**Kick-off: vertical sequencing gel tank**

Molecular biology teaching and research labs still run long polyacrylamide gels to separate DNA fragments that differ by one base. They need an upright electrophoresis tank: a thin gel between two plates, with buffer at its top and bottom edges. Users cast their own gels and watch the dye front from the front.

We expect to sell 200 a year. This is a middle-priced instrument: cost matters, but not ahead of safety or straight bands. Processes and suppliers are open.

**Gel**
- At least 430 mm long and 150 mm wide; 0.4 mm thick within 0.05 mm, because existing protocols assume it.
- At least 32 lanes, loaded with multichannel pipettes of 9 mm pitch.
- Heat must spread evenly across the gel, at up to 60 W and 55 °C.

**Buffer**
- No more than 850 mL in all, with no leak over a working day.
- The upper buffer must drain through a hose of 6 mm bore without lifting the tank.

**Electrical**
- Up to 3,000 V DC from the lab's own supply, which has the switch and fuse but no interlock input.
- The leads end in unshrouded 4 mm plugs with pins 19 mm long.
- In use, a 12 mm finger must reach neither live metal nor buffer. Opening either buffer bath must break the circuit before a finger can enter.

**Size and handling**
- Within 300 x 300 mm on the bench and 600 mm high, leads excluded.
- No more than 12 kg dry.
- Must not tip over when filled and tilted 10 degrees.
- Set up and taken apart by hand, without tools, in wet gloves.

**Environment**
- Cold room at 4 °C up to a warm bench; TBE buffer daily.
- Whatever touches the gel's faces must come off for washing with detergent and ethanol. The rest is rinsed with water. No autoclaving.

---

**What the brief fixes**

The upper buffer stands almost half a metre up, at up to 3 kV, and the plates must come apart after every run. The main loads are the buffer's pressure, the force that seals against it, and a hand on a tall, narrow tank.

**Decisions**

1. **Gel size.** Half the 9 mm pipette pitch gives lanes at 4.5 mm. Thirty-six take 162 mm, so the gel is 170 wide. I make it 480 long, for margin on run length within the height limit. Two polyester spacers, 25 wide and 0.4 thick, set the gap. The comb is cut from the same film.

2. **Upper buffer behind the glass.** A small tank at the top alone would save buffer, but leave the gel's heat to still air. A metal heat-spreading plate would need insulating at 3 kV. I put a tall pocket of buffer behind the gel instead. At 5 mm deep it holds 170 x 5 x 420 = 357 mL. A trough behind the top brings the upper bath to about 480 mL, and the lower bath takes about 270. A 7 mm pocket would add 143 mL and break the 850 mL limit. At 60 W, 0.48 L warms by about 1.8 K a minute, spread over the gel's whole width.

3. **Two 5 mm float-glass plates.** The rear plate is notched down to 480, so buffer standing 7 mm above the notch wets the gel. The front plate runs to 504 and holds the buffer back. At the pocket's floor the head is 420 mm, or 4.1 kPa. Across 170 mm, one plate alone would bow about 0.06 mm. A 3 mm plate would bow 0.28 mm, more than half the gel's thickness.

4. **A loose cord as the seal.** Over 505 mm and 30 K, acrylic grows about 0.9 mm more than glass, so a bonded seal would be sheared. A 5 mm silicone sponge cord lies in a groove 3.5 deep. When the glass meets the rim the cord is squeezed 30%, whatever the screw torque.

5. **Screwed side clamps.** Fixed-throw cams would turn the thickness tolerance of glass and cast sheet into a change of force. M8 screws take it up, and their 3-degree lead angle lets friction hold them. Each side has an acrylic channel 390 long, four screws and a bar that keeps their turning tips off the column. At 0.4 N m a screw gives about 0.4 / (0.2 x 0.008) = 250 N, so 1,000 N a side. The front leg is 12 thick and loaded 11.5 mm from its root: 11,500 / (390 x 12² / 6) = 1.2 MPa. An aluminium channel would be slimmer, but would put bare metal beside a 3 kV bath.

6. **A column that lifts out of the base.** Cementing the two together would save three screws, but trap the plates' lower ends. The column drops into recesses in the side walls, 5 mm above the bath floor. Three screws push a frame with two rubber pads against the front glass, over the spacers, so the gel isn't pinched. Back stops reach 24 mm above the screw line. The front wall and frame are clear, for the dye.

7. **Covers that are the switch.** With no interlock input on the supply, a microswitch would have to break 3 kV across its own small contact gap. Instead, each cover carries the socket for its lead, and the tank has only a 4 mm pin in a dry bay. Sliding a cover back parts socket from pin after 9.3 mm. The gap at the rear cover is then 9.8 mm, too narrow for a 12 mm finger, and the lid still covers the upper buffer. The closed rear cover also lies over the column's two feet, so the column can't be lifted out. A hood on it encloses the drain cock, since a bare key could let live buffer out during a run. When the contacts part, the hood too stands only 9.8 mm off the column, and a hose left on the barb keeps the cover from shutting.

8. **Electrodes.** Each is 0.3 mm platinum wire, which survives as an anode. It is laced through an acrylic carrier with 120 mm exposed, and clamped at its terminal in a dry bay. No brass gets wet.

**How each family is made at 200 a year**

- Panels, rim, covers, bars and rails: cut from cast acrylic sheet on a CNC mill. This asks for round inside corners and flat edges for solvent cement. Moulds for panels half a metre long would not pay back.
- Trough, terminal block, socket holders and drain hood: milled from thick acrylic. Clamps: milled, tapped two diameters deep and polished.
- Knobs: 11 x 200 = 2,200 a year, enough for a small injection mould. PA6 goes over a stock nylon M8 x 40 bolt, with cored lobes and draft.
- Glass: cut, edges ground, with 8 mm radii in the notch.
- Spacers, comb and pads: laser-cut. Feet and electrode post: turned acrylic.
- Sockets: sawn from brass bar, drilled, reamed and gold-plated.
- Bought: G1/8 stopcock with a barb for 6 mm hose, terminals, washers, bolts, cord, platinum wire, PTFE sleeving, plugs and lead wire.

**Order of assembly**

1. Cement floor, walls, cheeks and terminal block in a jig.
2. Cement rim, trough and feet to the chamber back, and the electrode post into the trough; cement the pressure frame and stick on its pads.
3. Lace the electrodes on their carriers, cement these in, and screw the terminals down on the wires.
4. Fit the stopcock and cord, then short plate, spacers and long plate.
5. Put bars and screws in the side clamps, slide the clamps on and tighten.
6. Hang the frame in the base, lower the column and tighten the front screws.
7. Bed each socket in its holder in slow epoxy, then cement holders, rails and hood to the covers. Let the epoxy set with each cover shut, so that the socket lines up with its pin.
8. Fit comb and covers; test for leaks and continuity.

**Check against the brief**

| Target | Verdict |
|---|---|
| Gel 430 x 150 or more | Met: 477 below the comb's edge, 170 wide |
| 0.4 mm within 0.05 | To be tested; set by the film. Cast upright, it would miss: about 4 kPa of liquid gel bows each plate 0.06 mm, 0.12 in all. The instructions must have the gel cast nearly flat |
| 32 lanes at 9 mm pipette pitch | Met: 36 at 4.5 mm |
| Even heat at 60 W, 55 °C | To be tested. The gel's lowest 67 mm has acrylic behind its glass, not buffer; how much warmer it runs must be worked out first |
| Dye visible | Met above the frame; the lowest 66 mm is seen through the clear frame and front wall, where the three knobs hide part of it |
| 850 mL or less | Met: about 750 |
| No leak | To be tested |
| Drain to 6 mm hose | Met: 7.2 mm barb, pocket floor level with the bore; the rear cover is slid back first |
| 3,000 V | Not yet met: the sockets lack reinforced insulation. The rest to be tested |
| Lab's 4 mm plugs | Met: bores 20 deep for the 19 mm pins |
| 12 mm finger; circuit breaks first | Met at the covers and the drain: 10.5 mm wells, contact parts at 9.3 mm, and the rear cover's hood bars the drain's key until then. Not yet met at the plugs, which can be pulled out live until they are clipped, nor at the side screws, which can be slackened live until their knobs are guarded |
| 300 x 300 x 600 | Met: 270 x 295 x 545, the depth taken over the cheeks |
| 12 kg dry | Met: about 10 kg estimated, 2.7 of it glass |
| 10-degree tilt | Met: centre of gravity about 143 behind the cheeks' front ends, 127 in from the sides and 240 up, so about 28 degrees, sideways first |
| No tools, wet gloves | Screws and covers need no tools, though changing a lead will take one to open its clip; 0.4 N m at a 20 mm lobe is 20 N. Parting the plates from the gel by hand, and grip in wet gloves, to be tested |
| 4 °C to warm bench, TBE | To be tested |
| Washable plates | Met: both plates, spacers and comb come off |
| Middle price | Not costed |

**Trade-offs I accept, and changes they need**

- Opening one cover breaks the circuit, but the other lead stays connected. The supply must be switched off first, before draining too. An upright with a handle at half height must join the two covers, so that both leads part together; moved from one end, they would jam in their short grooves. Its stiffness, and the play it needs because the column sits loosely in its recesses, have to be worked out.
- The plugs are unshrouded, so a lead pulled out of its socket is live if the supply is on. Each cover must hold its plug with a clip that only a tool opens. Its form has to be worked out, to fit the bought plug's sleeve and the ribs round the well, and to clear the lowest right-hand knob, which turns within 6 mm of the plug. Creepage at the sockets, estimated at 16 mm, is basic insulation and not reinforced. Ribs or grooves round the sockets' openings must double it to 32 mm, and room for them must still be checked; sockets set 16 mm deeper would miss their pins, which reach in only 9.3 mm.
- Slackening the side screws during a run would let live buffer out past the cord. The upright must carry a guard that bars their eight knobs until both leads have parted; its form has to be worked out.
- The cord's run across the foot lies 17 mm below the side clamps and relies on the stiffness of the glass. The leak test must watch it.
- If the cheeks ended at the front wall, a push of about 17 N from behind, at the top, would tip the tank forward. Below the knobs, where they leave room for gloved fingers, the cheeks run 55 mm further forward, which raises it to 17 x (88 + 55) / 88 = 28 N.
- Nothing springs the clamp bars back; the user slides them.
- Ethanol crazes acrylic, so the glass must be wiped away from the tank.

The model that follows doesn't yet have the upright, its knob guard, the clips or the ribs. Each prevents a shock, so all four hold up its release.

design.py (build123d, millimetres) builds the pieces and their assembly, and ends with product, the parts list, where each made piece names the folder of its shop programs. Its other words: bodies: what moves as one, the first standing still; joins: how the copies of a body hold; joints: a tree, each at 0 in the pose drawn; after: joints that move first; holds_by: the pair that keeps a setting, or hand, or load; flexible: thin and springy; stops: copies that meet at the end of a range; order: each copy with the way it comes from, and how far; show: about six seconds of the product at work; beside: lies by the product; prop: only held or worked on; yearly: how many are made in a year; spec: the ratings, loads, sizes and flows of such a product; harnesses: wires and cables with their ends, holds and runs, cut to length; fills: oil, gas, sand, potting or vacuum in a vessel, not drawn. Part 1 of 2:

FILE: design.py
"""Vertical sequencing gel tank: a clamped glass sandwich on a buffer chamber, standing in a lower bath."""
from build123d import *


# Gel sandwich
GEL_W, GEL_L, GEL_T = 170, 480, 0.4
COLUMN_W, COLUMN_H, GLASS_T = 220, 505, 5
SPACER_W = (COLUMN_W - GEL_W) / 2
GLASS_H, NOTCH_R = COLUMN_H - 1, 8  # the lid slides over the plates; the rear one is notched down to the gel
COMB_H, COMB_DIP, LANES, LANE_PITCH, TOOTH_H, TOOTH_TIP = 26, 3, 36, 4.5, 6, 0.5

# Base
BASE_W, BASE_D, BASE_H, CHEEK_T, CHEEK_R = 255, 240, 90, 10, 15
PROW_L, PROW_H = 55, 30  # the cheeks run on forward, below the knobs, against tipping
TANK_D, WALL_T, REAR_T, FLOOR_Z = 160, 15, 10, 12
FRONT_T, REBATE = 18, 1.5  # over two diameters of thread; rebates in the side walls place its inner face
INNER_W = BASE_W - 2 * CHEEK_T
TANK_W = INNER_W - 2 * WALL_T
BED_Z = FLOOR_Z + WALL_T
WALL_H = BASE_H - BED_Z
REST_H, TOE_H, TOE_PLAY, SEAT_MOUTH = 5, 15, 3, 7  # the play takes the tolerances of cast sheet and glass
SIDE_PLAY, RAMP_L, RAMP_DEPTH, CUTTER_R, RELIEF_R = 1, 12, 4, 3, 3.5
STOP_H, STOP_L, LEAD_IN = 78, 15, 3  # the back stop stands well above the screws

# Covers: each slides off rearward, and takes its lead's socket with it
LID_W, LID_D, LID_R, LID_Y, COVER_T = 255, 115, 5, 64, 8
REAR_H, COVER_GAP, COVER_GRIP = 54, 0.5, 15
GROOVE_W, GROOVE_DEPTH, SLIDE_PLAY, SLIDE_LEAD, LIP_T, RAIL_W = 3.5, 3, 0.3, 2, 3, 8
COVER_Z = BED_Z + REAR_H
TONGUE_T, HOOK_T = GROOVE_W - SLIDE_PLAY, GROOVE_W - 2 * SLIDE_PLAY
RAIL_H = LIP_T + SLIDE_PLAY + HOOK_T

# Upper chamber
RIM_T, BACK_T, CHAMBER_Z = 5, 12, 67  # its floor is level with the bottom of the drain's bore
SEAL_D, SEAL_W, SEAL_DEPTH, SEAL_R, SEAL_DROP = 5, 4.7, 3.5, 12, 10  # sponge cord, pinched in its groove and squeezed by 30%
TROUGH_D, TROUGH_H, TROUGH_WALL, BASIN_R = 55, 40, 8, 8
LUG_W, LUG_H, LUG_LEAD = 6, 10, 2  # the side clamps stand on these
FOOT_X, FOOT_UP, FOOT_D, FOOT_L = 55, 28, 15, 50  # the chamber lies on two feet, and the rear cover locks them in
SPIGOT_D, SPIGOT_L, CEMENT_PLAY = 8, 10, 0.15

# Drain: a stopcock, which stays shut while a hose of 6 bore is pushed on its barb
DRAIN_X, DRAIN_Z = -60, 101
HOOD_W, HOOD_L, HOOD_H, HOOD_WALL, HOOD_R = 30, 42, 33, 3, 4  # slides past the lowest side screw's knob
G_THREAD, G_PITCH, G_DRILL = 9.728, 0.907, 8.8  # ISO 228 G1/8
COCK_L, COCK_D, COCK_BORE, COCK_AF, COCK_HEX, COCK_THREAD = 36, 8, 4, 13, 4, 8
BARREL_D, BARREL_AT, KEY_D, GRIP_L, GRIP_H, GRIP_T, HOSE_D, BARB_D, BARB_L = 12, 14, 7.5, 20, 9, 3, 6, 7.2, 6

# Faces through the column, from the front, and its levels
GLASS_Y = 70
GEL_Y = GLASS_Y + GLASS_T
SHORT_Y = GEL_Y + GEL_T
RIM_Y = SHORT_Y + GLASS_T
BACK_Y = RIM_Y + RIM_T
REAR_Y = BACK_Y + BACK_T
FOOT_Z = BED_Z + REST_H
TOP_Z = FOOT_Z + COLUMN_H
TROUGH_Z = TOP_Z - TROUGH_H
SILL_Z = TROUGH_Z + TROUGH_WALL

# Three-lobed screws, ISO M8
THREAD, PITCH, TAP_DRILL = 8, 1.25, 6.8
BOLT_L, BOLT_AF, BOLT_HEAD = 40, 13, 5.3  # ISO 4017 M8 x 40 in nylon, its head moulded in
LOBE_R, LOBE_W, WAIST_R, KNOB_T, KNOB_R, HUB_D, HUB_L = 20, 11, 11, 9, 2, 17.5, 7
KNOB_WALL, KNOB_BACK, DRAFT = 2, -1, 1
BASE_SCREW_PITCH, BASE_SCREW_Z = 80, 78
BASE_SCREWS = [(-BASE_SCREW_PITCH, -90), (0, -90), (BASE_SCREW_PITCH, 0)]  # place, and the angle at which each is tight
SIDE_SCREW_X, SIDE_SCREW_Z, SIDE_SCREW_PITCH = 103, 132, 108
SIDE_ANGLES = [0, 180, 150, 180]  # from the bottom up

# Side clamps
CLAMP_W, CLAMP_D, CLAMP_L, CLAMP_Z, CLAMP_X = 40, 70, 390, 106, 135
FRONT_LEG, REAR_LEG, CLAMP_EDGE = 12, 16, 1
ROOT_W, ROOT_DEPTH, ROOT_R = 9, 4.5, 2  # rounded roots beside the land that meets the column
BAR_W, BAR_T, BAR_SEAT_D, BAR_SEAT = 19, 10, 8.5, 8.5
BAR_PLAY = 2  # the bar's edge runs in the rear root, whose shoulder keeps it on the screws' tips
CLAMP_Y = GLASS_Y - FRONT_LEG
CLAMP_WEB = CLAMP_X - COLUMN_W / 2
CLAMP_MID = CLAMP_Z + CLAMP_L / 2
SCREW_LEVELS = [SIDE_SCREW_Z - CLAMP_MID + i * SIDE_SCREW_PITCH for i in range(len(SIDE_ANGLES))]
SIDE_TIP_Y = REAR_Y + BAR_T - BAR_SEAT

# Pressure frame
PLATE_W, PLATE_H, EAR_H, EAR_R, WEB_D = 195, 43, 8, 4, 15
WEB_W = TANK_W - 0.6  # guides the frame between the walls
PAD_W, PAD_H, PAD_T, PAD_SQUEEZE = 12, 24, 4, 0.6  # 50 Shore A, level with the screws
FRAME_REAR = GLASS_Y - PAD_T + PAD_SQUEEZE
FRAME_Y = FRAME_REAR - 2 * WALL_T - WEB_D
PLATE_Z = BASE_H + EAR_H - PLATE_H

# Terminals: 4 mm spring pins on M4 studs, each at the end of a dry bay; no lead's plug fits on them
LAND_W, PARTITION, BAY_W, BAY_R, BAY_END, BAY_DEPTH, PIN_DROP = 32, 5, 20, 5.5, 16, 35.5, 26
STUD_D, STUD_PITCH, STUD_L, HEX_AF, HEX_H = 4, 0.7, 10, 7, 5
STUD_DRILL, DRILLED, TAPPED = 3.3, 12.5, 10
WASHER_BORE, WASHER_D, WASHER_T = 4.3, 9, 0.8  # ISO 7089 M4
BAY_INSET = LAND_W - PARTITION - BAY_W / 2
CATHODE_AT = (COLUMN_W / 2 - BAY_INSET, REAR_Y + BAY_END, TOP_Z)
ANODE_AT = (TANK_W / 2 - BAY_INSET, TANK_D - TROUGH_D + BAY_END, COVER_Z)

# Sockets for 4 mm plugs, reamed full so that the plug's spring makes the contact; 16 mm or more of creepage for 3 kV
SOCKET_D, SOCKET_MOUTH, SOCKET_L, SOCKET_W, SOCKET_H, CROSS_DEPTH = 4.03, 5.5, 25, 10, 20, 14
HOLDER_W, HOLDER_H, HOLDER_R, HOLDER_NOSE, HOLDER_TAIL, HOLDER_FLOOR = 19, 35, 5, 14, 4, 3
WELL_D, PIN_HOLE, RECESS_D, RECESS = 10.5, 5, 9, 4.5  # a finger enters none of these

# Electrodes
WIRE_D, LOOP_R, SLEEVE_D, SLEEVE_L, SLIT_W, SLIT_DEPTH = 0.3, 3.2, 0.8, 18, 1.5, 3
CARRIER_L, CARRIER_H, CARRIER_T, WIRE_SPAN, ANCHOR, EYE_D = 140, 8, 5, 120, 5, 1.5
POST_D, POST_L, NOSE_D, NOSE_L, EYE_BACK, POST_Z = 14, 6, 9, 12, 4, 523
UPPER_CARRIER_Y, LOWER_CARRIER_Y = REAR_Y + 2, REAR_Y + 10
WIRE_Y, STUD_Y = WASHER_T + WIRE_D / 2, 2 * WASHER_T + WIRE_D

# Places in a bay, from its end
POCKET_L = SOCKET_L + WELL_D - SOCKET_W
POCKET_Y = HOLDER_NOSE + POCKET_L / 2
HOLDER_Y = STUD_Y + HEX_H - RECESS
BORE_Y = (SOCKET_L - SOCKET_W) / 2
WELL_Y = HOLDER_Y + POCKET_Y + BORE_Y

PIN_D, PIN_L, PLUG_D, PLUG_L, TAIL_D, TAIL_L = 4, 19, 10, 60, 6, 12

LOW = (Align.CENTER, Align.MIN)
CORNER = (Align.MIN, Align.MIN)
UP = (Align.CENTER, Align.CENTER, Align.MIN)
DOWN = (Align.CENTER, Align.CENTER, Align.MAX)


def slab(width, height, thickness):
    """A plain rectangular panel, its lower edge on the x axis."""
    with BuildPart() as panel:
        with BuildSketch():
            Rectangle(width, height, align=LOW)
        extrude(amount=thickness)
    return panel.part


def turned(profile):
    """A solid of revolution about z from (radius, z) points."""
    with BuildPart() as body:
        with BuildSketch(Plane.XZ):
            Polygon(*profile, align=None)
        revolve(axis=Axis.Z)
    return body.part


def make_cheek():
    with BuildPart() as cheek:
        with BuildSketch() as side:
            Rectangle(BASE_D, BASE_H, align=CORNER)
            with Locations((-PROW_L, 0)):
                Rectangle(BASE_D, PROW_H, align=CORNER)
            fillet(side.vertices().group_by(Axis.Y)[1], CHEEK_R)
            fillet(side.vertices().group_by(Axis.X)[-1].sort_by(Axis.Y)[-1], CHEEK_R)
        extrude(amount=CHEEK_T)
    return cheek.part


def make_floor():
    return slab(INNER_W, TANK_D, WALL_T)


def make_rear_wall():
    return slab(TANK_W - LAND_W, REAR_H, REAR_T)


def make_front_wall():
    with BuildPart() as wall:
        add(slab(TANK_W + 2 * REBATE, WALL_H, FRONT_T))
        with Locations(*[(x, BASE_SCREW_Z - BED_Z, FRONT_T) for x, _ in BASE_SCREWS]):
            Hole(THREAD / 2)
    return wall.part


SEAT_DEPTH = COLUMN_W / 2 + SIDE_PLAY - TANK_W / 2
MOUTH_Y, RAMP_FROM = GLASS_Y - SEAT_MOUTH, WALL_H - RAMP_L


def column_seat():
    """The recess for the column's foot: plate rest below, back stop behind, and a toe stop under the lead-in at the front."""
    toe, top = GLASS_Y - TOE_PLAY, STOP_H + 5
    with BuildSketch() as seat:
        Polygon((toe, REST_H), (REAR_Y, REST_H), (REAR_Y, top), (MOUTH_Y, top), (MOUTH_Y, RAMP_FROM), (toe, REST_H + TOE_H), align=None)
        with Locations((toe, REST_H + RELIEF_R), (REAR_Y - 2, REST_H + 2)):
            Circle(RELIEF_R)
    return seat.sketch


def make_left_wall():
    stop_end = REAR_Y + LEAD_IN + STOP_L
    with BuildPart() as wall:
        with BuildSketch() as side:
            Rectangle(TANK_D, WALL_H, align=CORNER)
            Polygon((REAR_Y, WALL_H), (stop_end + STOP_H - WALL_H, WALL_H), (stop_end, STOP_H), (REAR_Y + LEAD_IN, STOP_H),
                    (REAR_Y, STOP_H - LEAD_IN), align=None)  # back stop
            fillet(side.vertices().group_by(Axis.Y)[1].sort_by(Axis.X)[1:3], RELIEF_R)
        extrude(amount=WALL_T)
        with BuildSketch(Plane.XY.offset(WALL_T)):
            add(column_seat())
        extrude(amount=-SEAT_DEPTH, mode=Mode.SUBTRACT)
        with BuildSketch(Plane.XY.offset(WALL_T - SEAT_DEPTH)), Locations((MOUTH_Y, RAMP_FROM)):  # sideways lead-in
            RectangleRounded(REAR_Y - MOUTH_Y, 2 * RAMP_L, CUTTER_R, align=CORNER)
        ramp = Vector(0, RAMP_L, -RAMP_DEPTH)
        extrude(amount=ramp.length, dir=ramp.normalized(), mode=Mode.SUBTRACT)
        with Locations((0, 0, WALL_T - REBATE)):
            Box(FRONT_T, WALL_H, REBATE, align=Align.MIN, mode=Mode.SUBTRACT)
        with Locations((REAR_Y, REAR_H, WALL_T - GROOVE_DEPTH)):  # for the rear cover
            Box(TANK_D, GROOVE_W, GROOVE_DEPTH, align=Align.MIN, mode=Mode.SUBTRACT)
    return wall.part


def make_right_wall():
    return mirror(make_left_wall(), Plane.XY)


COVER_W, COVER_Y = TANK_W - 2 * SLIDE_PLAY, REAR_Y + COVER_GAP
COVER_D = TANK_D + COVER_GRIP - COVER_Y
COVER_HOLE = (ANODE_AT[0], ANODE_AT[1] + WELL_Y - COVER_Y)


def make_rear_cover():
    """Its tongues run in the side walls; it stands out behind the rear wall, to be gripped."""
    with BuildPart() as cover:
        add(slab(COVER_W, COVER_D, COVER_T))
        with BuildSketch() as tongues:
            Rectangle(COVER_W + 2 * GROOVE_DEPTH, COVER_D, align=LOW)
            chamfer(tongues.vertices(), SLIDE_LEAD)
        extrude(amount=TONGUE_T)
        with Locations((*COVER_HOLE, COVER_T)):
            Hole(WELL_D / 2)
    return cover.part


def make_hood():
    """It stands on the rear cover, open below and to the front, and encloses the drain cock until the cover is slid back."""
    with BuildPart() as hood:
        add(slab(HOOD_W, HOOD_L, HOOD_H))
        with BuildSketch():
            with Locations((0, -HOOD_L)):
                RectangleRounded(HOOD_W - 2 * HOOD_WALL, 2 * HOOD_L - HOOD_WALL, HOOD_R, align=LOW)
        extrude(amount=HOOD_H - HOOD_WALL, mode=Mode.SUBTRACT)
    return hood.part


def make_pressure_plate():
    with BuildPart() as plate:
        with BuildSketch() as face:
            Rectangle(PLATE_W, PLATE_H, align=LOW)
            with Locations((0, PLATE_H - EAR_H)):
                Rectangle(BASE_W, EAR_H, align=LOW)
            fillet(face.vertices().group_by(Axis.Y)[1].sort_by(Axis.X)[1:3], EAR_R)
            fillet(face.vertices().filter_by(lambda v: abs(v.X) > INNER_W / 2), EAR_R / 2)
        extrude(amount=WALL_T)
    return plate.part


def make_pressure_web():
    return slab(WEB_W, WEB_D, WALL_T)


def make_pressure_pad():
    return slab(PAD_W, PAD_H, PAD_T)


def knob_outline():
    with BuildSketch() as lobes:
        with BuildLine():
            for turn in (0, 120, 240):
                tip = [Vector(LOBE_R, y).rotate(Axis.Z, turn) for y in (-LOBE_W / 2, LOBE_W / 2)]
                Line(*tip)
                ThreePointArc(tip[1], Vector(WAIST_R, 0).rotate(Axis.Z, turn + 60), tip[0].rotate(Axis.Z, 120))
        make_face()
        fillet(lobes.vertices(), KNOB_R + 1)
    return lobes.sketch


def make_bolt():
    with BuildPart() as bolt:
        with BuildSketch():
            RegularPolygon(BOLT_AF / 2, 6, major_radius=False)
        extrude(amount=BOLT_HEAD)
        Cylinder(THREAD / 2, BOLT_L, align=DOWN)
        chamfer(bolt.edges().sort_by(Axis.Z)[0], 0.6)
    return bolt.part


def make_knob():
    """Moulded over the bolt's head, whose underside is at z = 0."""
    back = Plane.XY.offset(KNOB_BACK)
    with BuildPart() as knob:
        with BuildSketch(back):
            add(knob_outline())
        extrude(amount=KNOB_T, taper=DRAFT)
        fillet(knob.edges().group_by(Axis.Z)[-1], KNOB_R)
        with BuildSketch(back):  # cored lobes
            offset(knob_outline(), -KNOB_WALL)
            Circle(HUB_D / 2, mode=Mode.SUBTRACT)
            with PolarLocations(WAIST_R, 3, 60):
                Circle(3.5, mode=Mode.SUBTRACT)
        extrude(amount=KNOB_T - KNOB_WALL - 0.5, taper=DRAFT / 2, mode=Mode.SUBTRACT)
        with Locations(back):
            Cone(THREAD / 2 + 1.5, HUB_D / 2, HUB_L, align=DOWN)
        add(make_bolt(), mode=Mode.SUBTRACT)
    return knob.part


def make_chamber_back():
    lug_top = CLAMP_Z - FOOT_Z
    with BuildPart() as back:
        with BuildSketch() as face:
            Rectangle(COLUMN_W, COLUMN_H, align=LOW)
            with Locations((0, SILL_Z - FOOT_Z)):
                Rectangle(GEL_W, TROUGH_H, align=LOW, mode=Mode.SUBTRACT)
            fillet(face.vertices().group_by(Axis.Y)[1], BASIN_R)
            with Locations((0, lug_top - LUG_H)):
                Rectangle(COLUMN_W + 2 * LUG_W, LUG_H, align=LOW)
            chamfer(face.vertices().group_by(Axis.Y)[2].sort_by(Axis.X)[::3], LUG_LEAD)
            fillet(face.vertices().group_by(Axis.Y)[1].sort_by(Axis.X)[1:3], RELIEF_R)
            with Locations((0, lug_top + RELIEF_R)), GridLocations(COLUMN_W, 0, 2, 1):
                Circle(RELIEF_R, mode=Mode.SUBTRACT)
        extrude(amount=BACK_T)
        with Locations((DRAIN_X, DRAIN_Z - FOOT_Z, BACK_T)):
            Hole(G_THREAD / 2)
        with Locations((0, FOOT_UP, BACK_T)), GridLocations(2 * FOOT_X, 0, 2, 1):
            Hole(SPIGOT_D / 2)
    return back.part


def make_chamber_foot():
    with BuildPart() as foot:
        Cylinder(FOOT_D / 2, FOOT_L, align=UP)
        chamfer(foot.edges().sort_by(Axis.Z)[-1], 1)
        Cylinder((SPIGOT_D - CEMENT_PLAY) / 2, SPIGOT_L, align=DOWN)
    return foot.part


def seal_line(top):
    """A U under the side screws and across the chamber's foot."""
    low = CHAMBER_Z - SEAL_DROP
    with BuildLine() as line:
        FilletPolyline((-SIDE_SCREW_X, top), (-SIDE_SCREW_X, low), (SIDE_SCREW_X, low), (SIDE_SCREW_X, top), radius=SEAL_R)
    return line.wire()


def seal_groove():
    with BuildSketch() as groove:
        with BuildLine():
            add(seal_line(COLUMN_H + SEAL_W))
            offset(amount=SEAL_W / 2)
        make_face()
    return groove.sketch


def make_chamber_rim():
    with BuildPart() as rim:
        with BuildSketch() as face:
            Rectangle(COLUMN_W, COLUMN_H, align=LOW)
            with Locations((0, CHAMBER_Z)):
                Rectangle(GEL_W, COLUMN_H, align=LOW, mode=Mode.SUBTRACT)
            fillet(face.vertices().group_by(Axis.Y)[1], BASIN_R)
        extrude(amount=RIM_T)
        with BuildSketch(Plane.XY.offset(RIM_T)):
            add(seal_groove())
        extrude(amount=-SEAL_DEPTH, mode=Mode.SUBTRACT)
    return rim.part


def make_seal():
    """A loose cord: the side clamps squeeze it until the glass meets the rim, and the glass slides on it as the two expand."""
    line = seal_line(GLASS_H)
    with BuildPart() as seal:
        with BuildSketch(Plane(line @ 0, z_dir=line % 0)):
            Circle(SEAL_D / 2)
        sweep(path=line)
    return seal.part


def bay_outline():
    with BuildSketch() as bay:
        RectangleRounded(BAY_W, TROUGH_D - BAY_END + 2 * BAY_R, BAY_R, align=LOW)
    return bay.sketch


def terminal_bay():
    """What a terminal takes out of its block, from the top at z = 0: the bay, open to the rear, a tapped hole, a slit for the wire."""
    with BuildPart() as bay:
        add(bay_outline())
        extrude(amount=-BAY_DEPTH)
        with Locations(rearward(0, 0, -PIN_DROP)):
            Cylinder(STUD_D / 2, TAPPED, align=DOWN)
            Cylinder(STUD_DRILL / 2, DRILLED, align=DOWN)
        with Locations((0, WIRE_Y, 0)):
            Box(BAY_W / 2 + PARTITION, SLIT_W, SLIT_DEPTH, align=(Align.MAX, Align.CENTER, Align.MAX))
    return bay.part


BASIN_W = COLUMN_W - 2 * LAND_W


def trough_basin():
    with BuildSketch() as basin:
        with Locations((0, -TROUGH_D)):
            RectangleRounded(BASIN_W, 2 * TROUGH_D - TROUGH_WALL, BASIN_R, align=LOW)
    return basin.sketch


def make_trough():
    with BuildPart() as trough:
        add(slab(COLUMN_W, TROUGH_D, TROUGH_H))
        with BuildSketch(Plane.XY.offset(TROUGH_WALL)):
            add(trough_basin())
        extrude(amount=TROUGH_H, mode=Mode.SUBTRACT)
        with Locations((CATHODE_AT[0], BAY_END, TROUGH_H)):
            add(terminal_bay(), mode=Mode.SUBTRACT)
        with Locations((0, TROUGH_D / 2, TROUGH_H - LIP_T)), GridLocations(COLUMN_W, 0, 2, 1):  # for the lid's rails
            Box(2 * GROOVE_DEPTH, TROUGH_D, GROOVE_W, align=DOWN, mode=Mode.SUBTRACT)
    return trough.part


BLOCK_BAY_X = LAND_W / 2 - BAY_INSET


def make_terminal_block():
    """It forms the bath's rear right corner, so that its bay lies outside the bath."""
    with BuildPart() as block:
        add(slab(LAND_W, TROUGH_D, REAR_H))
        with Locations((BLOCK_BAY_X, BAY_END, REAR_H)):
            add(terminal_bay(), mode=Mode.SUBTRACT)
    return block.part


def socket_pocket():
    with BuildSketch() as pocket:
        with Locations((0, POCKET_Y)):
            SlotOverall(POCKET_L, WELL_D, rotation=90)
    return pocket.sketch


def make_socket_holder():
    """It hangs under a cover and shrouds the socket: the lead's plug enters from above, the terminal through the nose."""
    with BuildPart() as holder:
        with BuildSketch():
            RectangleRounded(HOLDER_W, HOLDER_NOSE + POCKET_L + HOLDER_TAIL, HOLDER_R, align=LOW)
        extrude(amount=HOLDER_H)
        with BuildSketch(Plane.XY.offset(HOLDER_FLOOR)):
            add(socket_pocket())
        extrude(amount=HOLDER_H, mode=Mode.SUBTRACT)
        with Locations(upright(0, 0, HOLDER_H - PIN_DROP)):
            CounterBoreHole(PIN_HOLE / 2, RECESS_D / 2, RECESS, POCKET_Y)
    return holder.part


CROSS_Z = HOLDER_H - HOLDER_FLOOR - PIN_DROP


def make_socket():
    """Round-edged flat bar, with an upright bore for the lead's plug and a level one for the terminal."""
    mouth = upright(0, -SOCKET_L / 2, CROSS_Z)
    with BuildPart() as socket:
        with BuildSketch():
            SlotOverall(SOCKET_L, SOCKET_W, rotation=90)
        extrude(amount=SOCKET_H)
        with Locations((0, BORE_Y, SOCKET_H)):
            CounterSinkHole(SOCKET_D / 2, SOCKET_MOUTH / 2, SOCKET_H, 90)
        with Locations(mouth):
            CounterSinkHole(SOCKET_D / 2, SOCKET_MOUTH / 2, CROSS_DEPTH, 90)
    return socket.part


LID_HOLE = (CATHODE_AT[0], CATHODE_AT[1] + WELL_Y - LID_Y)


def make_lid():
    with BuildPart() as lid:
        with BuildSketch():
            RectangleRounded(LID_W, LID_D, LID_R, align=LOW)
        extrude(amount=COVER_T)
        with Locations((*LID_HOLE, COVER_T)):
            Hole(WELL_D / 2)
    return lid.part


def make_lid_rail():
    """It hooks into the trough's side, so that the lid can neither lift nor swing; the hook's tip is at x = 0."""
    with BuildPart() as rail:
        with BuildSketch() as plan:
            Rectangle(RAIL_W, TROUGH_D, align=(Align.MIN, Align.CENTER))
            chamfer(plan.vertices().group_by(Axis.X)[0], SLIDE_LEAD)
        extrude(amount=RAIL_H)
        with Locations((0, 0, HOOK_T)):
            Box(2 * GROOVE_DEPTH, TROUGH_D, RAIL_H, align=UP, mode=Mode.SUBTRACT)
    return rail.part


def make_long_plate():
    return slab(COLUMN_W, GLASS_H, GLASS_T)


def make_short_plate():
    """Its two ears carry the seal up past the buffer's level."""
    with BuildPart() as plate:
        with BuildSketch() as face:
            Rectangle(COLUMN_W, GLASS_H, align=LOW)
            with Locations((0, GEL_L)):
                Rectangle(GEL_W, GLASS_H, align=LOW, mode=Mode.SUBTRACT)
            fillet(face.vertices().group_by(Axis.Y)[1], NOTCH_R)
        extrude(amount=GLASS_T)
    return plate.part


def make_spacer():
    return slab(SPACER_W, GLASS_H, GEL_T)


def make_comb():
    """Shark teeth at half a multichannel pipette's pitch, and four slots to draw it by."""
    with BuildPart() as comb:
        with BuildSketch():
            with Locations((0, TOOTH_H)):
                Rectangle(GEL_W - 0.6, COMB_H - TOOTH_H, align=LOW)
            with GridLocations(LANE_PITCH, 0, LANES + 1, 1):
                Polygon((-TOOTH_TIP / 2, 0), (TOOTH_TIP / 2, 0), (LANE_PITCH / 2 - TOOTH_TIP, TOOTH_H),
                        (TOOTH_TIP - LANE_PITCH / 2, TOOTH_H), align=None)
            with Locations((0, COMB_H - TOOTH_H)), GridLocations(8 * LANE_PITCH, 0, 4, 1):
                SlotOverall(8, 3, mode=Mode.SUBTRACT)
        extrude(amount=GEL_T)
    return comb.part


def make_gel():
    """Cast by the user; the comb's back leaves its edge below the short plate's notch."""
    return slab(GEL_W, GEL_L - COMB_DIP, GEL_T)


JAW = CLAMP_D - FRONT_LEG - REAR_LEG
ROOTS = [(FRONT_LEG, FRONT_LEG + ROOT_W), (REAR_Y - BAR_PLAY - CLAMP_Y, FRONT_LEG + JAW)]


def make_right_clamp():
    """Lies on its web along x, the front leg at y = 0, the mouth upward."""
    with BuildPart() as clamp:
        with BuildSketch(Plane.YZ) as section:
            Rectangle(CLAMP_D, CLAMP_W, align=CORNER)
            with Locations((FRONT_LEG, CLAMP_WEB)):
                Rectangle(JAW, CLAMP_W, align=CORNER, mode=Mode.SUBTRACT)
            for near, far in ROOTS:
                with Locations((near, CLAMP_WEB - ROOT_DEPTH)):
                    RectangleRounded(far - near, ROOT_W, ROOT_R, align=CORNER, mode=Mode.SUBTRACT)
            chamfer(section.vertices().group_by(Axis.Y)[-1], CLAMP_EDGE)
        extrude(amount=CLAMP_L / 2, both=True)
        with Locations(*[Location((x, CLAMP_D, CLAMP_X - SIDE_SCREW_X), (-90, 0, 0)) for x in SCREW_LEVELS]):
            Hole(THREAD / 2, REAR_LEG)
    return clamp.part


def make_left_clamp():
    return mirror(make_right_clamp(), Plane.YZ)


def make_pressure_bar():
    with BuildPart() as bar:
        Box(BAR_W, CLAMP_L, BAR_T, align=UP)
        with Locations(*[(0, y, BAR_T) for y in SCREW_LEVELS]):
            Hole(BAR_SEAT_D / 2, BAR_SEAT)
    return bar.part


def make_drain_cock():
    """Its hexagon bears on z = 0, and its barrel stands along y."""
    bore, neck, barb = COCK_BORE / 2, COCK_L - 2 * BARB_L, COCK_L - BARB_L
    with BuildPart() as cock:
        add(turned([(0, -COCK_THREAD), (G_THREAD / 2, -COCK_THREAD), (G_THREAD / 2, 0), (COCK_D / 2, 0), (COCK_D / 2, neck),
                    (HOSE_D / 2, neck), (HOSE_D / 2, barb), (BARB_D / 2, barb), (HOSE_D / 2 - 0.25, COCK_L), (0, COCK_L)]))
        with BuildSketch():
            RegularPolygon(COCK_AF / 2, 6, major_radius=False)
        extrude(amount=COCK_HEX)
        with Locations(upright(0, 0, BARREL_AT)):
            Cylinder(BARREL_D / 2, BARREL_D)
            Hole(KEY_D / 2)
        Hole(bore)
    return cock.part


def make_cock_key():
    """Shut: its bore and its grip lie along x."""
    with BuildPart() as key:
        Cylinder(KEY_D / 2, BARREL_D + 2)
        with Locations((0, 0, BARREL_D / 2 + 1)):
            Box(GRIP_L, GRIP_T, GRIP_H, align=UP)
        with Locations(Rot(0, 90, 0)):
            Cylinder(COCK_BORE / 2, KEY_D, mode=Mode.SUBTRACT)
    return key.part


EYE_AT = POST_L + NOSE_L - EYE_BACK


def make_electrode_post():
    with BuildPart() as post:
        Cylinder(POST_D / 2, POST_L, align=UP)
        Cylinder(NOSE_D / 2, POST_L + NOSE_L, align=UP)
        chamfer(post.edges().sort_by(Axis.Z)[-1], 1)
        with Locations(Location((0, 0, EYE_AT), (0, 90, 0))):
            Hole(EYE_D / 2)
    return post.part


LACING = [WIRE_SPAN / 2, -WIRE_SPAN / 2, -WIRE_SPAN / 2 - ANCHOR]


def make_carrier():
    with BuildPart() as carrier:
        add(slab(CARRIER_L, CARRIER_H, CARRIER_T))
        with Locations(*[(x, CARRIER_H / 2, CARRIER_T) for x in LACING]):
            Hole(EYE_D / 2)
    return carrier.part


def make_terminal():
    """Its hexagon bears on z = 0 and clamps the electrode between two washers."""
    with BuildPart() as terminal:
        with BuildSketch():
            RegularPolygon(HEX_AF / 2, 6, major_radius=False)
        extrude(amount=HEX_H)
        Cylinder(PIN_D / 2, HEX_H + PIN_L, align=UP)
        fillet(terminal.edges().sort_by(Axis.Z)[-1], 1.5)
        Cylinder(STUD_D / 2, STUD_L, align=DOWN)
    return terminal.part


def make_washer():
    with BuildPart() as washer:
        Cylinder(WASHER_D / 2, WASHER_T, align=UP)
        Hole(WASHER_BORE / 2)
    return washer.part


SLIT_Z = SLEEVE_D / 2 - SLIT_DEPTH
CATHODE_X, ANODE_X = BASIN_W / 2 - EYE_AT, TANK_W / 2 - LAND_W - SLEEVE_D


def electrode(bay, drop_x, carrier_y, floor_z):
    """Platinum wire: an eye round the terminal, out through the slit, down to the bath's floor, laced through the carrier and anchored."""
    x, y, top = Vector(bay) + (0, WIRE_Y, 0)
    z, (first, last, anchor) = floor_z + CARRIER_H / 2, LACING
    front, rear = carrier_y - WIRE_D, carrier_y + CARRIER_T + WIRE_D
    with BuildPart() as wire:
        with BuildLine() as path:
            add(upright(x, y, top - PIN_DROP) * CenterArc((0, 0), LOOP_R, 120, -300, mode=Mode.PRIVATE))
            FilletPolyline((x - LOOP_R, y, top - PIN_DROP), (x - LOOP_R, y, top + SLIT_Z), (drop_x, y, top + SLIT_Z), (drop_x, y, z),
                           (first, rear + 2, z), (first, front, z), (last, front, z), (last, rear, z), (anchor, rear, z),
                           (anchor, front, z), (anchor - ANCHOR / 2, front, z), radius=0.6)
        with BuildSketch(Plane(path.wire() @ 0, z_dir=path.wire() % 0)):
            Circle(WIRE_D / 2)
        sweep(path=path.wire())
    return wire.part


def make_cathode():
    return electrode(CATHODE_AT, CATHODE_X, UPPER_CARRIER_Y, SILL_Z)


def make_anode():
    return electrode(ANODE_AT, ANODE_X, LOWER_CARRIER_Y, BED_Z)


def make_sleeve():
    with BuildPart() as sleeve:
        Cylinder(SLEEVE_D / 2, SLEEVE_L, align=UP)
        Hole(WIRE_D / 2)
    return sleeve.part


def make_plug_pin():
    with BuildPart() as pin:
        Cylinder(PIN_D / 2, PIN_L, align=DOWN)
        fillet(pin.edges().sort_by(Axis.Z)[0], 1.5)
        Cylinder(TAIL_D / 2, PIN_L, align=UP)
    return pin.part


def make_plug_sleeve():
    return turned([(TAIL_D / 2, 0), (PLUG_D / 2 - 1, 0), (PLUG_D / 2, 2), (PLUG_D / 2, PLUG_L - TAIL_L), (TAIL_D / 2, PLUG_L),
                   (0, PLUG_L), (0, PIN_L), (TAIL_D / 2, PIN_L)])


def upright(x, y, z):
    """A panel facing the front, its rear face at y."""
    return Location((x, y, z), (90, 0, 0))


def rearward(x, y, z):
    """A piece whose z points to the rear."""
    return Location(Plane((x, y, z), x_dir=(-1, 0, 0), z_dir=(0, 1, 0)))


def sideways(x, y, z):
    """A piece whose z points to the right."""
    return Location(Plane((x, y, z), x_dir=(0, 1, 0), z_dir=(1, 0, 0)))


def lying(x, y, heading):
    return Location((x, y, PLUG_D / 2), (0, 0, heading)) * Rot(0, 90, 0)

SIDES = (-1, 1)
SCREWS = [upright(x, FRAME_Y - BOLT_L, BASE_SCREW_Z) * Rot(0, 0, angle) for x, angle in BASE_SCREWS]
SCREWS += [rearward(s * SIDE_SCREW_X, SIDE_TIP_Y + BOLT_L, CLAMP_MID + z) * Rot(0, 0, 180 - angle)
           for s in SIDES for z, angle in zip(SCREW_LEVELS, SIDE_ANGLES)]
SPACER_X, RAIL_X = (COLUMN_W - SPACER_W) / 2, COLUMN_W / 2 - GROOVE_DEPTH + SLIDE_PLAY
KEY_AT = (DRAIN_X, REAR_Y + BARREL_AT, DRAIN_Z)
RED_PLUGS = [lying(-168, 52, 108), lying(-232, 112, 72)]
BLACK_PLUGS = [lying(-159, 88, 92), lying(-176, 222, 205)]

if __name__ == "__main__":
    cheek, plate, pad, bar = make_cheek(), make_pressure_plate(), make_pressure_pad(), make_pressure_bar()
    knob, bolt = make_knob(), make_bolt()
    spacer, foot, rail, carrier = make_spacer(), make_chamber_foot(), make_lid_rail(), make_carrier()
    terminal, holder, socket = make_terminal(), make_socket_holder(), make_socket()
    washer, sleeve, pin, plug = make_washer(), make_sleeve(), make_plug_pin(), make_plug_sleeve()
    bays = [Location(ANODE_AT), Location(CATHODE_AT)]
    assembly = Compound(children=[
        Location((0, 0, FLOOR_Z)) * make_floor(),  # Floor-1
        *[sideways(x, 0, 0) * cheek for x in (-BASE_W / 2, INNER_W / 2)],  # Cheek
        sideways(-INNER_W / 2, 0, BED_Z) * make_left_wall(),  # Left wall-1
        sideways(INNER_W / 2, 0, BED_Z) * make_right_wall(),  # Right wall-1
        upright(0, FRONT_T, BED_Z) * make_front_wall(),  # Front wall-1
        upright(-LAND_W / 2, TANK_D, BED_Z) * make_rear_wall(),  # Rear wall-1
        Location(((TANK_W - LAND_W) / 2, TANK_D - TROUGH_D, BED_Z)) * make_terminal_block(),  # Terminal block-1
        Location((0, COVER_Y, COVER_Z)) * make_rear_cover(),  # Rear cover-1
        Location((DRAIN_X, COVER_Y, COVER_Z + COVER_T)) * make_hood(),  # Hood-1
        *[upright(0, y, PLATE_Z) * plate for y in (FRAME_Y + WALL_T, FRAME_REAR)],  # Pressure plate
        Location((0, FRAME_Y + WALL_T, BASE_SCREW_Z - WALL_T / 2)) * make_pressure_web(),  # Pressure web-1
        *[upright(s * (PLATE_W - PAD_W) / 2, FRAME_REAR + PAD_T, BASE_SCREW_Z - PAD_H / 2) * pad for s in SIDES],  # Pressure pad
        *[place * knob for place in SCREWS],  # Knob
        *[place * bolt for place in SCREWS],  # Screw
        upright(0, REAR_Y, FOOT_Z) * make_chamber_back(),  # Chamber back-1
        upright(0, BACK_Y, FOOT_Z) * make_chamber_rim(),  # Chamber rim-1
        upright(0, RIM_Y + SEAL_DEPTH - SEAL_D / 2, FOOT_Z) * make_seal(),  # Seal-1
        Location((0, REAR_Y, TROUGH_Z)) * make_trough(),  # Trough-1
        *[rearward(s * FOOT_X, REAR_Y, FOOT_Z + FOOT_UP) * foot for s in SIDES],  # Chamber foot
        rearward(DRAIN_X, REAR_Y, DRAIN_Z) * make_drain_cock(),  # Drain cock-1
        Location(KEY_AT) * make_cock_key(),  # Cock key-1
        Location((BASIN_W / 2, CATHODE_AT[1] + WIRE_Y, POST_Z), (0, -90, 0)) * make_electrode_post(),  # Electrode post-1
        upright(0, LOWER_CARRIER_Y + CARRIER_T, BED_Z) * carrier,  # Electrode carrier-1
        upright(0, UPPER_CARRIER_Y + CARRIER_T, SILL_Z) * carrier,  # Electrode carrier-2
        Location() * make_anode(),  # Anode wire-1
        Location() * make_cathode(),  # Cathode wire-1
        Location((ANODE_X, ANODE_AT[1] + WIRE_Y, BED_Z + CARRIER_H)) * sleeve,  # Wire sleeve-1
        bays[1] * sideways(-LOOP_R - 1 - SLEEVE_L, WIRE_Y, SLIT_Z) * sleeve,  # Wire sleeve-2
        *[bay * rearward(0, y, -PIN_DROP) * washer for bay in bays for y in (0, WASHER_T + WIRE_D)],  # Washer
        *[bay * rearward(0, STUD_Y, -PIN_DROP) * terminal for bay in bays],  # Terminal
        *[bay * Pos(0, HOLDER_Y, -HOLDER_H) * holder for bay in bays],  # Socket holder
        *[bay * Pos(0, HOLDER_Y + POCKET_Y, HOLDER_FLOOR - HOLDER_H) * socket for bay in bays],  # Socket
        upright(0, RIM_Y, FOOT_Z) * make_short_plate(),  # Short plate-1
        *[upright(s * SPACER_X, SHORT_Y, FOOT_Z) * spacer for s in SIDES],  # Spacer
        upright(0, SHORT_Y, FOOT_Z + GEL_L - COMB_DIP) * make_comb(),  # Comb-1
        upright(0, SHORT_Y, FOOT_Z) * make_gel(),  # Gel-1
        upright(0, GEL_Y, FOOT_Z) * make_long_plate(),  # Long plate-1
        Location((-CLAMP_X, CLAMP_Y, CLAMP_MID), (0, 90, 0)) * make_left_clamp(),  # Left clamp-1
        Location((CLAMP_X, CLAMP_Y, CLAMP_MID), (0, -90, 0)) * make_right_clamp(),  # Right clamp-1
        *[rearward(s * SIDE_SCREW_X, REAR_Y, CLAMP_MID) * bar for s in SIDES],  # Pressure bar
        Location((0, LID_Y, TOP_Z)) * make_lid(),  # Lid-1
        *[Location((s * RAIL_X, REAR_Y + TROUGH_D / 2, TOP_Z - RAIL_H), (0, 0, 90 - 90 * s)) * rail for s in SIDES],  # Lid rail
        *[place * pin for place in RED_PLUGS + BLACK_PLUGS],  # Plug pin
        *[place * plug for place in RED_PLUGS],  # Red plug
        *[place * plug for place in BLACK_PLUGS],  # Black plug
    ])


def made(name, material="acrylic", finish="clear", **more):
    return {name: {"folder": name.lower().replace(" ", "_"), "material": material, "finish": finish, **more}}


def thread(male, start, end, d=THREAD, pitch=PITCH):
    return {"male": male, "d": d, "pitch": pitch, "from": start, "to": end}


def copies(name, first, last):
    return [f"{name}-{i}" for i in range(first, last + 1)]


def tapped(x, y, z, depth, *size):
    return thread(False, [x, y, z], [x, y, z - depth], *size)


def stud_hole(x, top):
    return thread(False, *[[x, y, top - PIN_DROP] for y in (BAY_END, BAY_END - TAPPED)], STUD_D, STUD_PITCH)


def clamp_threads(hand):
    return [thread(False, *[[hand * x, y, CLAMP_X - SIDE_SCREW_X] for y in (CLAMP_D, CLAMP_D - REAR_LEG)]) for x in SCREW_LEVELS]


BLACK, WHITE = "black plastic", "#eceadf plastic"
PLUG, COCK = "4 mm banana plug with insulating sleeve", "miniature stopcock, G1/8 to 6 mm barb"
FRONT_SCREWS, LEFT_SCREWS, RIGHT_SCREWS = copies("Screw", 1, 3), copies("Screw", 4, 7), copies("Screw", 8, 11)
BASE_TURNS, SIDE_TURNS = FRAME_Y / PITCH, (CLAMP_Y + CLAMP_D - SIDE_TIP_Y) / PITCH
FRAME_TRAVEL, BAR_TRAVEL = FRAME_Y - FRONT_T, GLASS_Y + JAW - REAR_Y - BAR_T
BASE_OPEN = {f"base screw {i}": -3 * 360 for i in (1, 2, 3)}
SLACKENED = {f"{side} screw {i}": -180 for side in ("left", "right") for i in (1, 2, 3, 4)}
COLUMN_OUT, CLAMP_OFF, LID_OFF, COMB_OUT, PLATE_OFF, SPACER_OFF, COVER_OFF = 80, 25, 90, 45, 40, 30, 65
ENGAGED = PIN_L + RECESS - POCKET_Y + SOCKET_L / 2  # a cover parts its lead within this travel, before a finger can enter
OPENED = {"lid": LID_OFF, "comb": COMB_OUT, "column": COLUMN_OUT, "left clamp": CLAMP_OFF, "right clamp": CLAMP_OFF}


def screw_joint(name, on, copy, wall, at, way, turns):
    return {"name": name, "type": "screw", "on": on, "moves": name, "at": at, "axis": [0, way, 0], "pitch": PITCH,
            "range": [-round(turns * 360), 0], "comes_out": True, "holds_by": [copy, wall]}


def slide(name, on, at, axis, travel, **more):
    return {"name": name, "type": "slide", "on": on, "moves": name, "at": at, "axis": axis, "range": [0, travel], **more}


def clamp_joints(side, s, screws, bar):
    """Four screws, the bar that they push, and the channel that slides off the column."""
    # The channel is clamped fast, and loose only once its screws are open
    names = [f"{side} screw {i}" for i in (1, 2, 3, 4)]
    slack, middle = {name: -4 * 360 for name in names}, [s * SIDE_SCREW_X, REAR_Y, CLAMP_MID]
    return [slide(f"{side} clamp", "column", middle, [s, 0, 0], CLAMP_OFF, loose=True, after={**slack, f"{side} bar": BAR_TRAVEL},
                  holds_by=[bar, "Chamber back-1"]),
            slide(f"{side} bar", f"{side} clamp", middle, [0, 1, 0], BAR_TRAVEL, after=slack, holds_by=[screws[0], bar]),
            *[screw_joint(name, f"{side} clamp", copy, f"{side.title()} clamp-1", [s * SIDE_SCREW_X, SIDE_TIP_Y, CLAMP_MID + z], -1, SIDE_TURNS)
              for name, copy, z in zip(names, screws, SCREW_LEVELS)]]


def put(*names, way=None, travel=40, **more):
    return {"put": list(names), **({"from": way, "travel": travel} if way else {}), **more}


ABOVE, BELOW, FRONT, REAR, LEFT, RIGHT = [0, 0, 1], [0, 0, -1], [0, -1, 0], [0, 1, 0], [-1, 0, 0], [1, 0, 0]


def electrode_steps(n, wire):
    """Laced on the bench, then cemented in and clamped under its terminal."""
    laced = [put(f"Electrode carrier-{n}"), put(wire, in_place="threaded"), put(f"Wire sleeve-{n}", in_place="threaded")]
    return [{"group": wire, "steps": laced}, put(f"@{wire}", way=ABOVE, travel=70), put(f"Washer-{2 * n - 1}", way=ABOVE),
            put(f"Washer-{2 * n}", way=REAR), put(f"Terminal-{n}", way=REAR, travel=60)]


def cover_steps(n, cover, way, *more):
    steps = [put(f"Socket holder-{n}"), put(f"Socket-{n}", way=ABOVE), put(cover, way=ABOVE), *[put(piece, way=way) for piece in more]]
    return [{"group": cover, "steps": steps}, put(f"@{cover}", way=REAR, travel=160)]


def screw_steps(screws, way):
    return [step for screw in screws for step in (
        {"group": screw, "steps": [put(screw), put(screw.replace("Screw", "Knob"), way=way)]}, put(f"@{screw}", way=way))]


def clamp_steps(side, screws, bar, way):
    return [{"group": side, "steps": [put(f"{side.title()} clamp-1"), put(bar, way=[-way[0], 0, 0]), *screw_steps(screws, REAR)]},
            put(f"@{side}", way=way, travel=60)]


def lead(name, net, size, first, plugs, length, points):
    ends = {end: {"on": f"Plug pin-{first + i}", "drawn": f"{name} plug-{i + 1}", "by": "solder",
                  "at": (place * Pos(0, 0, PLUG_L)).position, "out": place.z_axis.direction}
            for i, (end, place) in enumerate(zip(("supply", "tank"), plugs))}
    return {"name": f"{name} lead", "ends": ends, "runs": [["supply", length, *points, "tank"]],
            "wires": [[net, "supply.1", "tank.1", f"{size} silicone 3 kV {name.lower()}", 0.1]]}


def act(name, joint, start, end, grip, at, hold, by, curve):
    return {"act": name, "joint": joint, "from": start, "to": end, "grip": grip, "at": at, "hold": hold, "by": by, "curve": curve, "source": "worked"}


def shut(name, joint, travel, grip, at, hold, rubs):
    """A cover is pushed home over its terminal's spring."""
    return act(name, joint, travel, 0, grip, at, hold, [rubs, "the bought terminal's contact spring"],
               [[travel, 1], [ENGAGED, 1], [ENGAGED - 3, 12], [ENGAGED - 6, 9], [0, 9]])


RED_COIL = [[-194, 130, 3], [-207, 135, 3], [-214, 112, 2], [-224, 75, 2], [-245, 55, 6], [-272, 78, 6], [-298, 116, 2], [-325, 122, 2],
            [-350, 145, 2], [-338, 172, 2], [-314, 152, 2], [-296, 123, 2], [-268, 120, 7], [-247, 104, 7], [-244, 78, 7], [-262, 66, 10],
            [-280, 92, 10], [-300, 118, 6], [-328, 128, 6], [-344, 148, 6], [-333, 164, 6], [-316, 146, 7], [-302, 128, 10],
            [-290, 140, 10], [-304, 175, 6], [-296, 203, 2], [-262, 222, 2], [-225, 238, 6], [-202, 230, 12], [-203, 200, 13]]
BLACK_COIL = [[-161, 180, 2], [-150, 215, 2], [-156, 244, 2], [-185, 246, 2], [-225, 215, 2], [-262, 185, 2], [-280, 165, 2], [-284, 185, 2],
              [-268, 198, 5], [-258, 170, 5], [-259, 110, 2], [-258, 55, 2], [-244, 18, 2], [-226, 18, 2], [-226, 42, 2], [-250, 46, 5],
              [-246, 28, 5], [-222, 32, 5], [-210, 70, 2], [-212, 115, 8], [-228, 150, 13], [-246, 172, 5], [-243, 187, 5]]

product = {
    "name": "Vertical sequencing gel tank",
    "yearly": 200,
    "pieces": {
        **made("Floor", finish=BLACK), **made("Cheek", finish=BLACK), **made("Rear wall", finish=BLACK),
        **made("Left wall", finish=BLACK), **made("Right wall", finish=BLACK),
        **made("Front wall", threads=[tapped(x, BASE_SCREW_Z - BED_Z, FRONT_T, FRONT_T) for x, _ in BASE_SCREWS]),
        **made("Terminal block", finish=BLACK, threads=[stud_hole(BLOCK_BAY_X, REAR_H)]),
        **made("Rear cover", finish=BLACK), **made("Hood"), **made("Pressure plate"), **made("Pressure web"),
        **made("Pressure pad", "rubber EPDM", "white rubber"),
        **made("Knob", "PA6", WHITE),
        **made("Chamber back", threads=[tapped(DRAIN_X, DRAIN_Z - FOOT_Z, BACK_T, BACK_T, G_THREAD, G_PITCH)]),
        **made("Chamber rim"), **made("Chamber foot"), **made("Trough", threads=[stud_hole(CATHODE_AT[0], TROUGH_H)]),
        **made("Electrode post", finish="#e4e4d4 plastic"), **made("Electrode carrier"),
        **made("Socket holder"), **made("Socket", "brass C360", "gold"),
        **made("Short plate", "soda-lime glass"), **made("Long plate", "soda-lime glass"),
        **made("Spacer", "polyester film"), **made("Comb", "polyester film"),
        **made("Left clamp", threads=clamp_threads(-1)), **made("Right clamp", threads=clamp_threads(1)),
        **made("Pressure bar"), **made("Lid"), **made("Lid rail"),
        "Screw": {"bought": "ISO4017 M8x40", "material": "PA6", "finish": WHITE},
        "Washer": {"bought": "ISO7089 M4", "material": "stainless steel 316"},
        "Terminal": {"bought": "4 mm banana pin with M4 stud", "material": "brass, gold-plated", "finish": "gold", "grams": 4,
                     "threads": [thread(True, [0, 0, -STUD_L], [0, 0, 0], STUD_D, STUD_PITCH)]},
        "Seal": {"bought": "closed-cell silicone sponge cord 5 mm", "material": "foam", "finish": "#cfd09c foam", "grams": 9},
        "Anode wire": {"bought": "platinum wire 0.3 mm", "material": "platinum", "finish": "nickel", "flexible": True},
        "Cathode wire": {"bought": "platinum wire 0.3 mm, bare", "material": "platinum", "finish": "nickel", "flexible": True},
        "Wire sleeve": {"bought": "PTFE sleeving 0.3 x 0.8", "material": "PTFE", "finish": "white plastic", "grams": 0.02, "flexible": True},
        "Drain cock": {"bought": COCK, "material": "PP", "finish": "#e4e4d4 plastic", "grams": 3,  # sealed in with PTFE tape
                       "threads": [thread(True, [0, 0, -COCK_THREAD], [0, 0, 0], G_THREAD, G_PITCH)]},
        "Cock key": {"bought": COCK, "material": "HDPE", "finish": "#e4e4d4 plastic", "grams": 1},
        "Gel": {"bought": "polyacrylamide gel", "material": "polyacrylamide", "finish": "clear", "grams": 36,  # the user's own
                "prop": True, "flexible": True},
        "Plug pin": {"bought": PLUG, "material": "brass, nickel-plated", "finish": "nickel", "grams": 5},
        "Red plug": {"bought": PLUG, "material": "PVC", "finish": "#d8202a plastic", "grams": 4},
        "Black plug": {"bought": PLUG, "material": "PVC", "finish": BLACK, "grams": 4},
    },
    "bodies": {
        "base": [],
        "cover": ["Rear cover-1", "Hood-1", "Socket holder-1", "Socket-1"],
        "frame": ["Pressure plate-1", "Pressure plate-2", "Pressure web-1", "Pressure pad-1", "Pressure pad-2"],
        "column": ["Chamber back-1", "Chamber rim-1", "Seal-1", "Trough-1", "Chamber foot-1", "Chamber foot-2", "Drain cock-1", "Electrode post-1",
                   "Electrode carrier-2", "Cathode wire-1", "Wire sleeve-2", "Washer-3", "Washer-4", "Terminal-2"],
        "short plate": ["Short plate-1", "Gel-1"], "long plate": ["Long plate-1"], "left spacer": ["Spacer-1"], "right spacer": ["Spacer-2"],
        "comb": ["Comb-1"], "lid": ["Lid-1", "Lid rail-1", "Lid rail-2", "Socket holder-2", "Socket-2"], "drain": ["Cock key-1"],
        "left clamp": ["Left clamp-1"], "right clamp": ["Right clamp-1"], "left bar": ["Pressure bar-1"], "right bar": ["Pressure bar-2"],
        **{f"{place} screw {i}": [copy, copy.replace("Screw", "Knob")]
           for place, screws in (("base", FRONT_SCREWS), ("left", LEFT_SCREWS), ("right", RIGHT_SCREWS)) for i, copy in enumerate(screws, 1)},
    },
    "joins": [  # acrylic to acrylic is solvent-cemented
        *[["Floor-1", copy, "glue"] for copy in ("Cheek-1", "Cheek-2", "Left wall-1", "Right wall-1", "Front wall-1", "Rear wall-1",
                                                 "Terminal block-1", "Electrode carrier-1")],
        *[["Left wall-1", copy, "glue"] for copy in ("Cheek-1", "Front wall-1", "Rear wall-1")],
        *[["Right wall-1", copy, "glue"] for copy in ("Cheek-2", "Front wall-1", "Terminal block-1")],
        ["Rear wall-1", "Terminal block-1", "glue"], ["Rear cover-1", "Socket holder-1", "glue"],
        ["Rear cover-1", "Hood-1", "glue"],
        *[["Lid-1", copy, "glue"] for copy in ("Lid rail-1", "Lid rail-2", "Socket holder-2")],
        *[[f"Socket holder-{i}", f"Socket-{i}", "glue"] for i in (1, 2)],  # bedded in epoxy, which sets with the cover shut on its terminal
        *[["Pressure web-1", f"Pressure plate-{i}", "glue"] for i in (1, 2)],
        *[["Pressure plate-2", f"Pressure pad-{i}", "glue"] for i in (1, 2)],
        *[["Chamber back-1", copy, "glue"] for copy in ("Chamber rim-1", "Trough-1", "Chamber foot-1", "Chamber foot-2")],
        ["Trough-1", "Electrode post-1", "glue"], ["Trough-1", "Electrode carrier-2", "glue"],
        *[[f"Knob-{i}", f"Screw-{i}", "overmould"] for i in range(1, len(SCREWS) + 1)],
        ["Chamber rim-1", "Seal-1", "press"],  # the groove is narrower than the cord
        ["Anode wire-1", "Electrode carrier-1", "tie"], ["Cathode wire-1", "Electrode carrier-2", "tie"],
        ["Anode wire-1", "Wire sleeve-1", "press"], ["Cathode wire-1", "Wire sleeve-2", "press"],  # snug sleeving, pushed on cold
    ],
    "joints": [
        *[screw_joint(f"base screw {i}", "base", copy, "Front wall-1", [x, FRAME_Y, BASE_SCREW_Z], 1, BASE_TURNS)
          for i, (copy, (x, _)) in enumerate(zip(FRONT_SCREWS, BASE_SCREWS), 1)],
        slide("frame", "base", [0, FRAME_Y, BASE_H], FRONT, FRAME_TRAVEL, lifts_off=True, after=BASE_OPEN, holds_by=["Screw-2", "Pressure plate-1"]),
        slide("column", "base", [0, RIM_Y, FOOT_Z], ABOVE, COLUMN_OUT, comes_out=True, holds_by="hand",
              after={**BASE_OPEN, "frame": FRAME_TRAVEL, "cover": COVER_OFF}),
        *clamp_joints("left", -1, LEFT_SCREWS, "Pressure bar-1"),
        *clamp_joints("right", 1, RIGHT_SCREWS, "Pressure bar-2"),
        slide("long plate", "column", [0, GLASS_Y, TOP_Z / 2], FRONT, PLATE_OFF, comes_out=True, after=OPENED),
        *[slide(f"{side} spacer", "column", [s * SPACER_X, GEL_Y, TOP_Z / 2], FRONT, SPACER_OFF, comes_out=True,
                after={**OPENED, "long plate": PLATE_OFF})
          for side, s in (("left", -1), ("right", 1))],
        slide("short plate", "column", [0, SHORT_Y, TOP_Z / 2], FRONT, 20, comes_out=True,
              after={**OPENED, "long plate": PLATE_OFF, "left spacer": SPACER_OFF, "right spacer": SPACER_OFF}),
        slide("lid", "column", [0, REAR_Y, TOP_Z], REAR, LID_OFF, comes_out=True, holds_by=["Socket-2", "Terminal-2"]),
        slide("comb", "column", [0, GEL_Y, TOP_Z], ABOVE, COMB_OUT, loose=True, after={"lid": LID_OFF}),  # its teeth stand on the gel
        slide("cover", "base", [0, REAR_Y, COVER_Z], REAR, COVER_OFF, comes_out=True, holds_by=["Socket-1", "Terminal-1"]),
        {"name": "drain", "type": "hinge", "on": "column", "moves": "drain", "at": KEY_AT, "axis": ABOVE, "range": [0, 90],
         "after": {"cover": COVER_OFF}, "holds_by": ["Cock key-1", "Drain cock-1"]},
    ],
    "stops": [
        {"joint": "frame", "at": FRAME_TRAVEL, "between": ["Pressure plate-1", "Front wall-1"]},
        {"joint": "column", "at": 0, "between": ["Long plate-1", "Left wall-1"]},
        {"joint": "lid", "at": 0, "between": ["Socket holder-2", "Terminal-2"]},
        {"joint": "cover", "at": 0, "between": ["Socket holder-1", "Terminal-1"]},
        {"joint": "left bar", "at": BAR_TRAVEL, "between": ["Pressure bar-1", "Left clamp-1"]},
        {"joint": "right bar", "at": BAR_TRAVEL, "between": ["Pressure bar-2", "Right clamp-1"]},
    ],
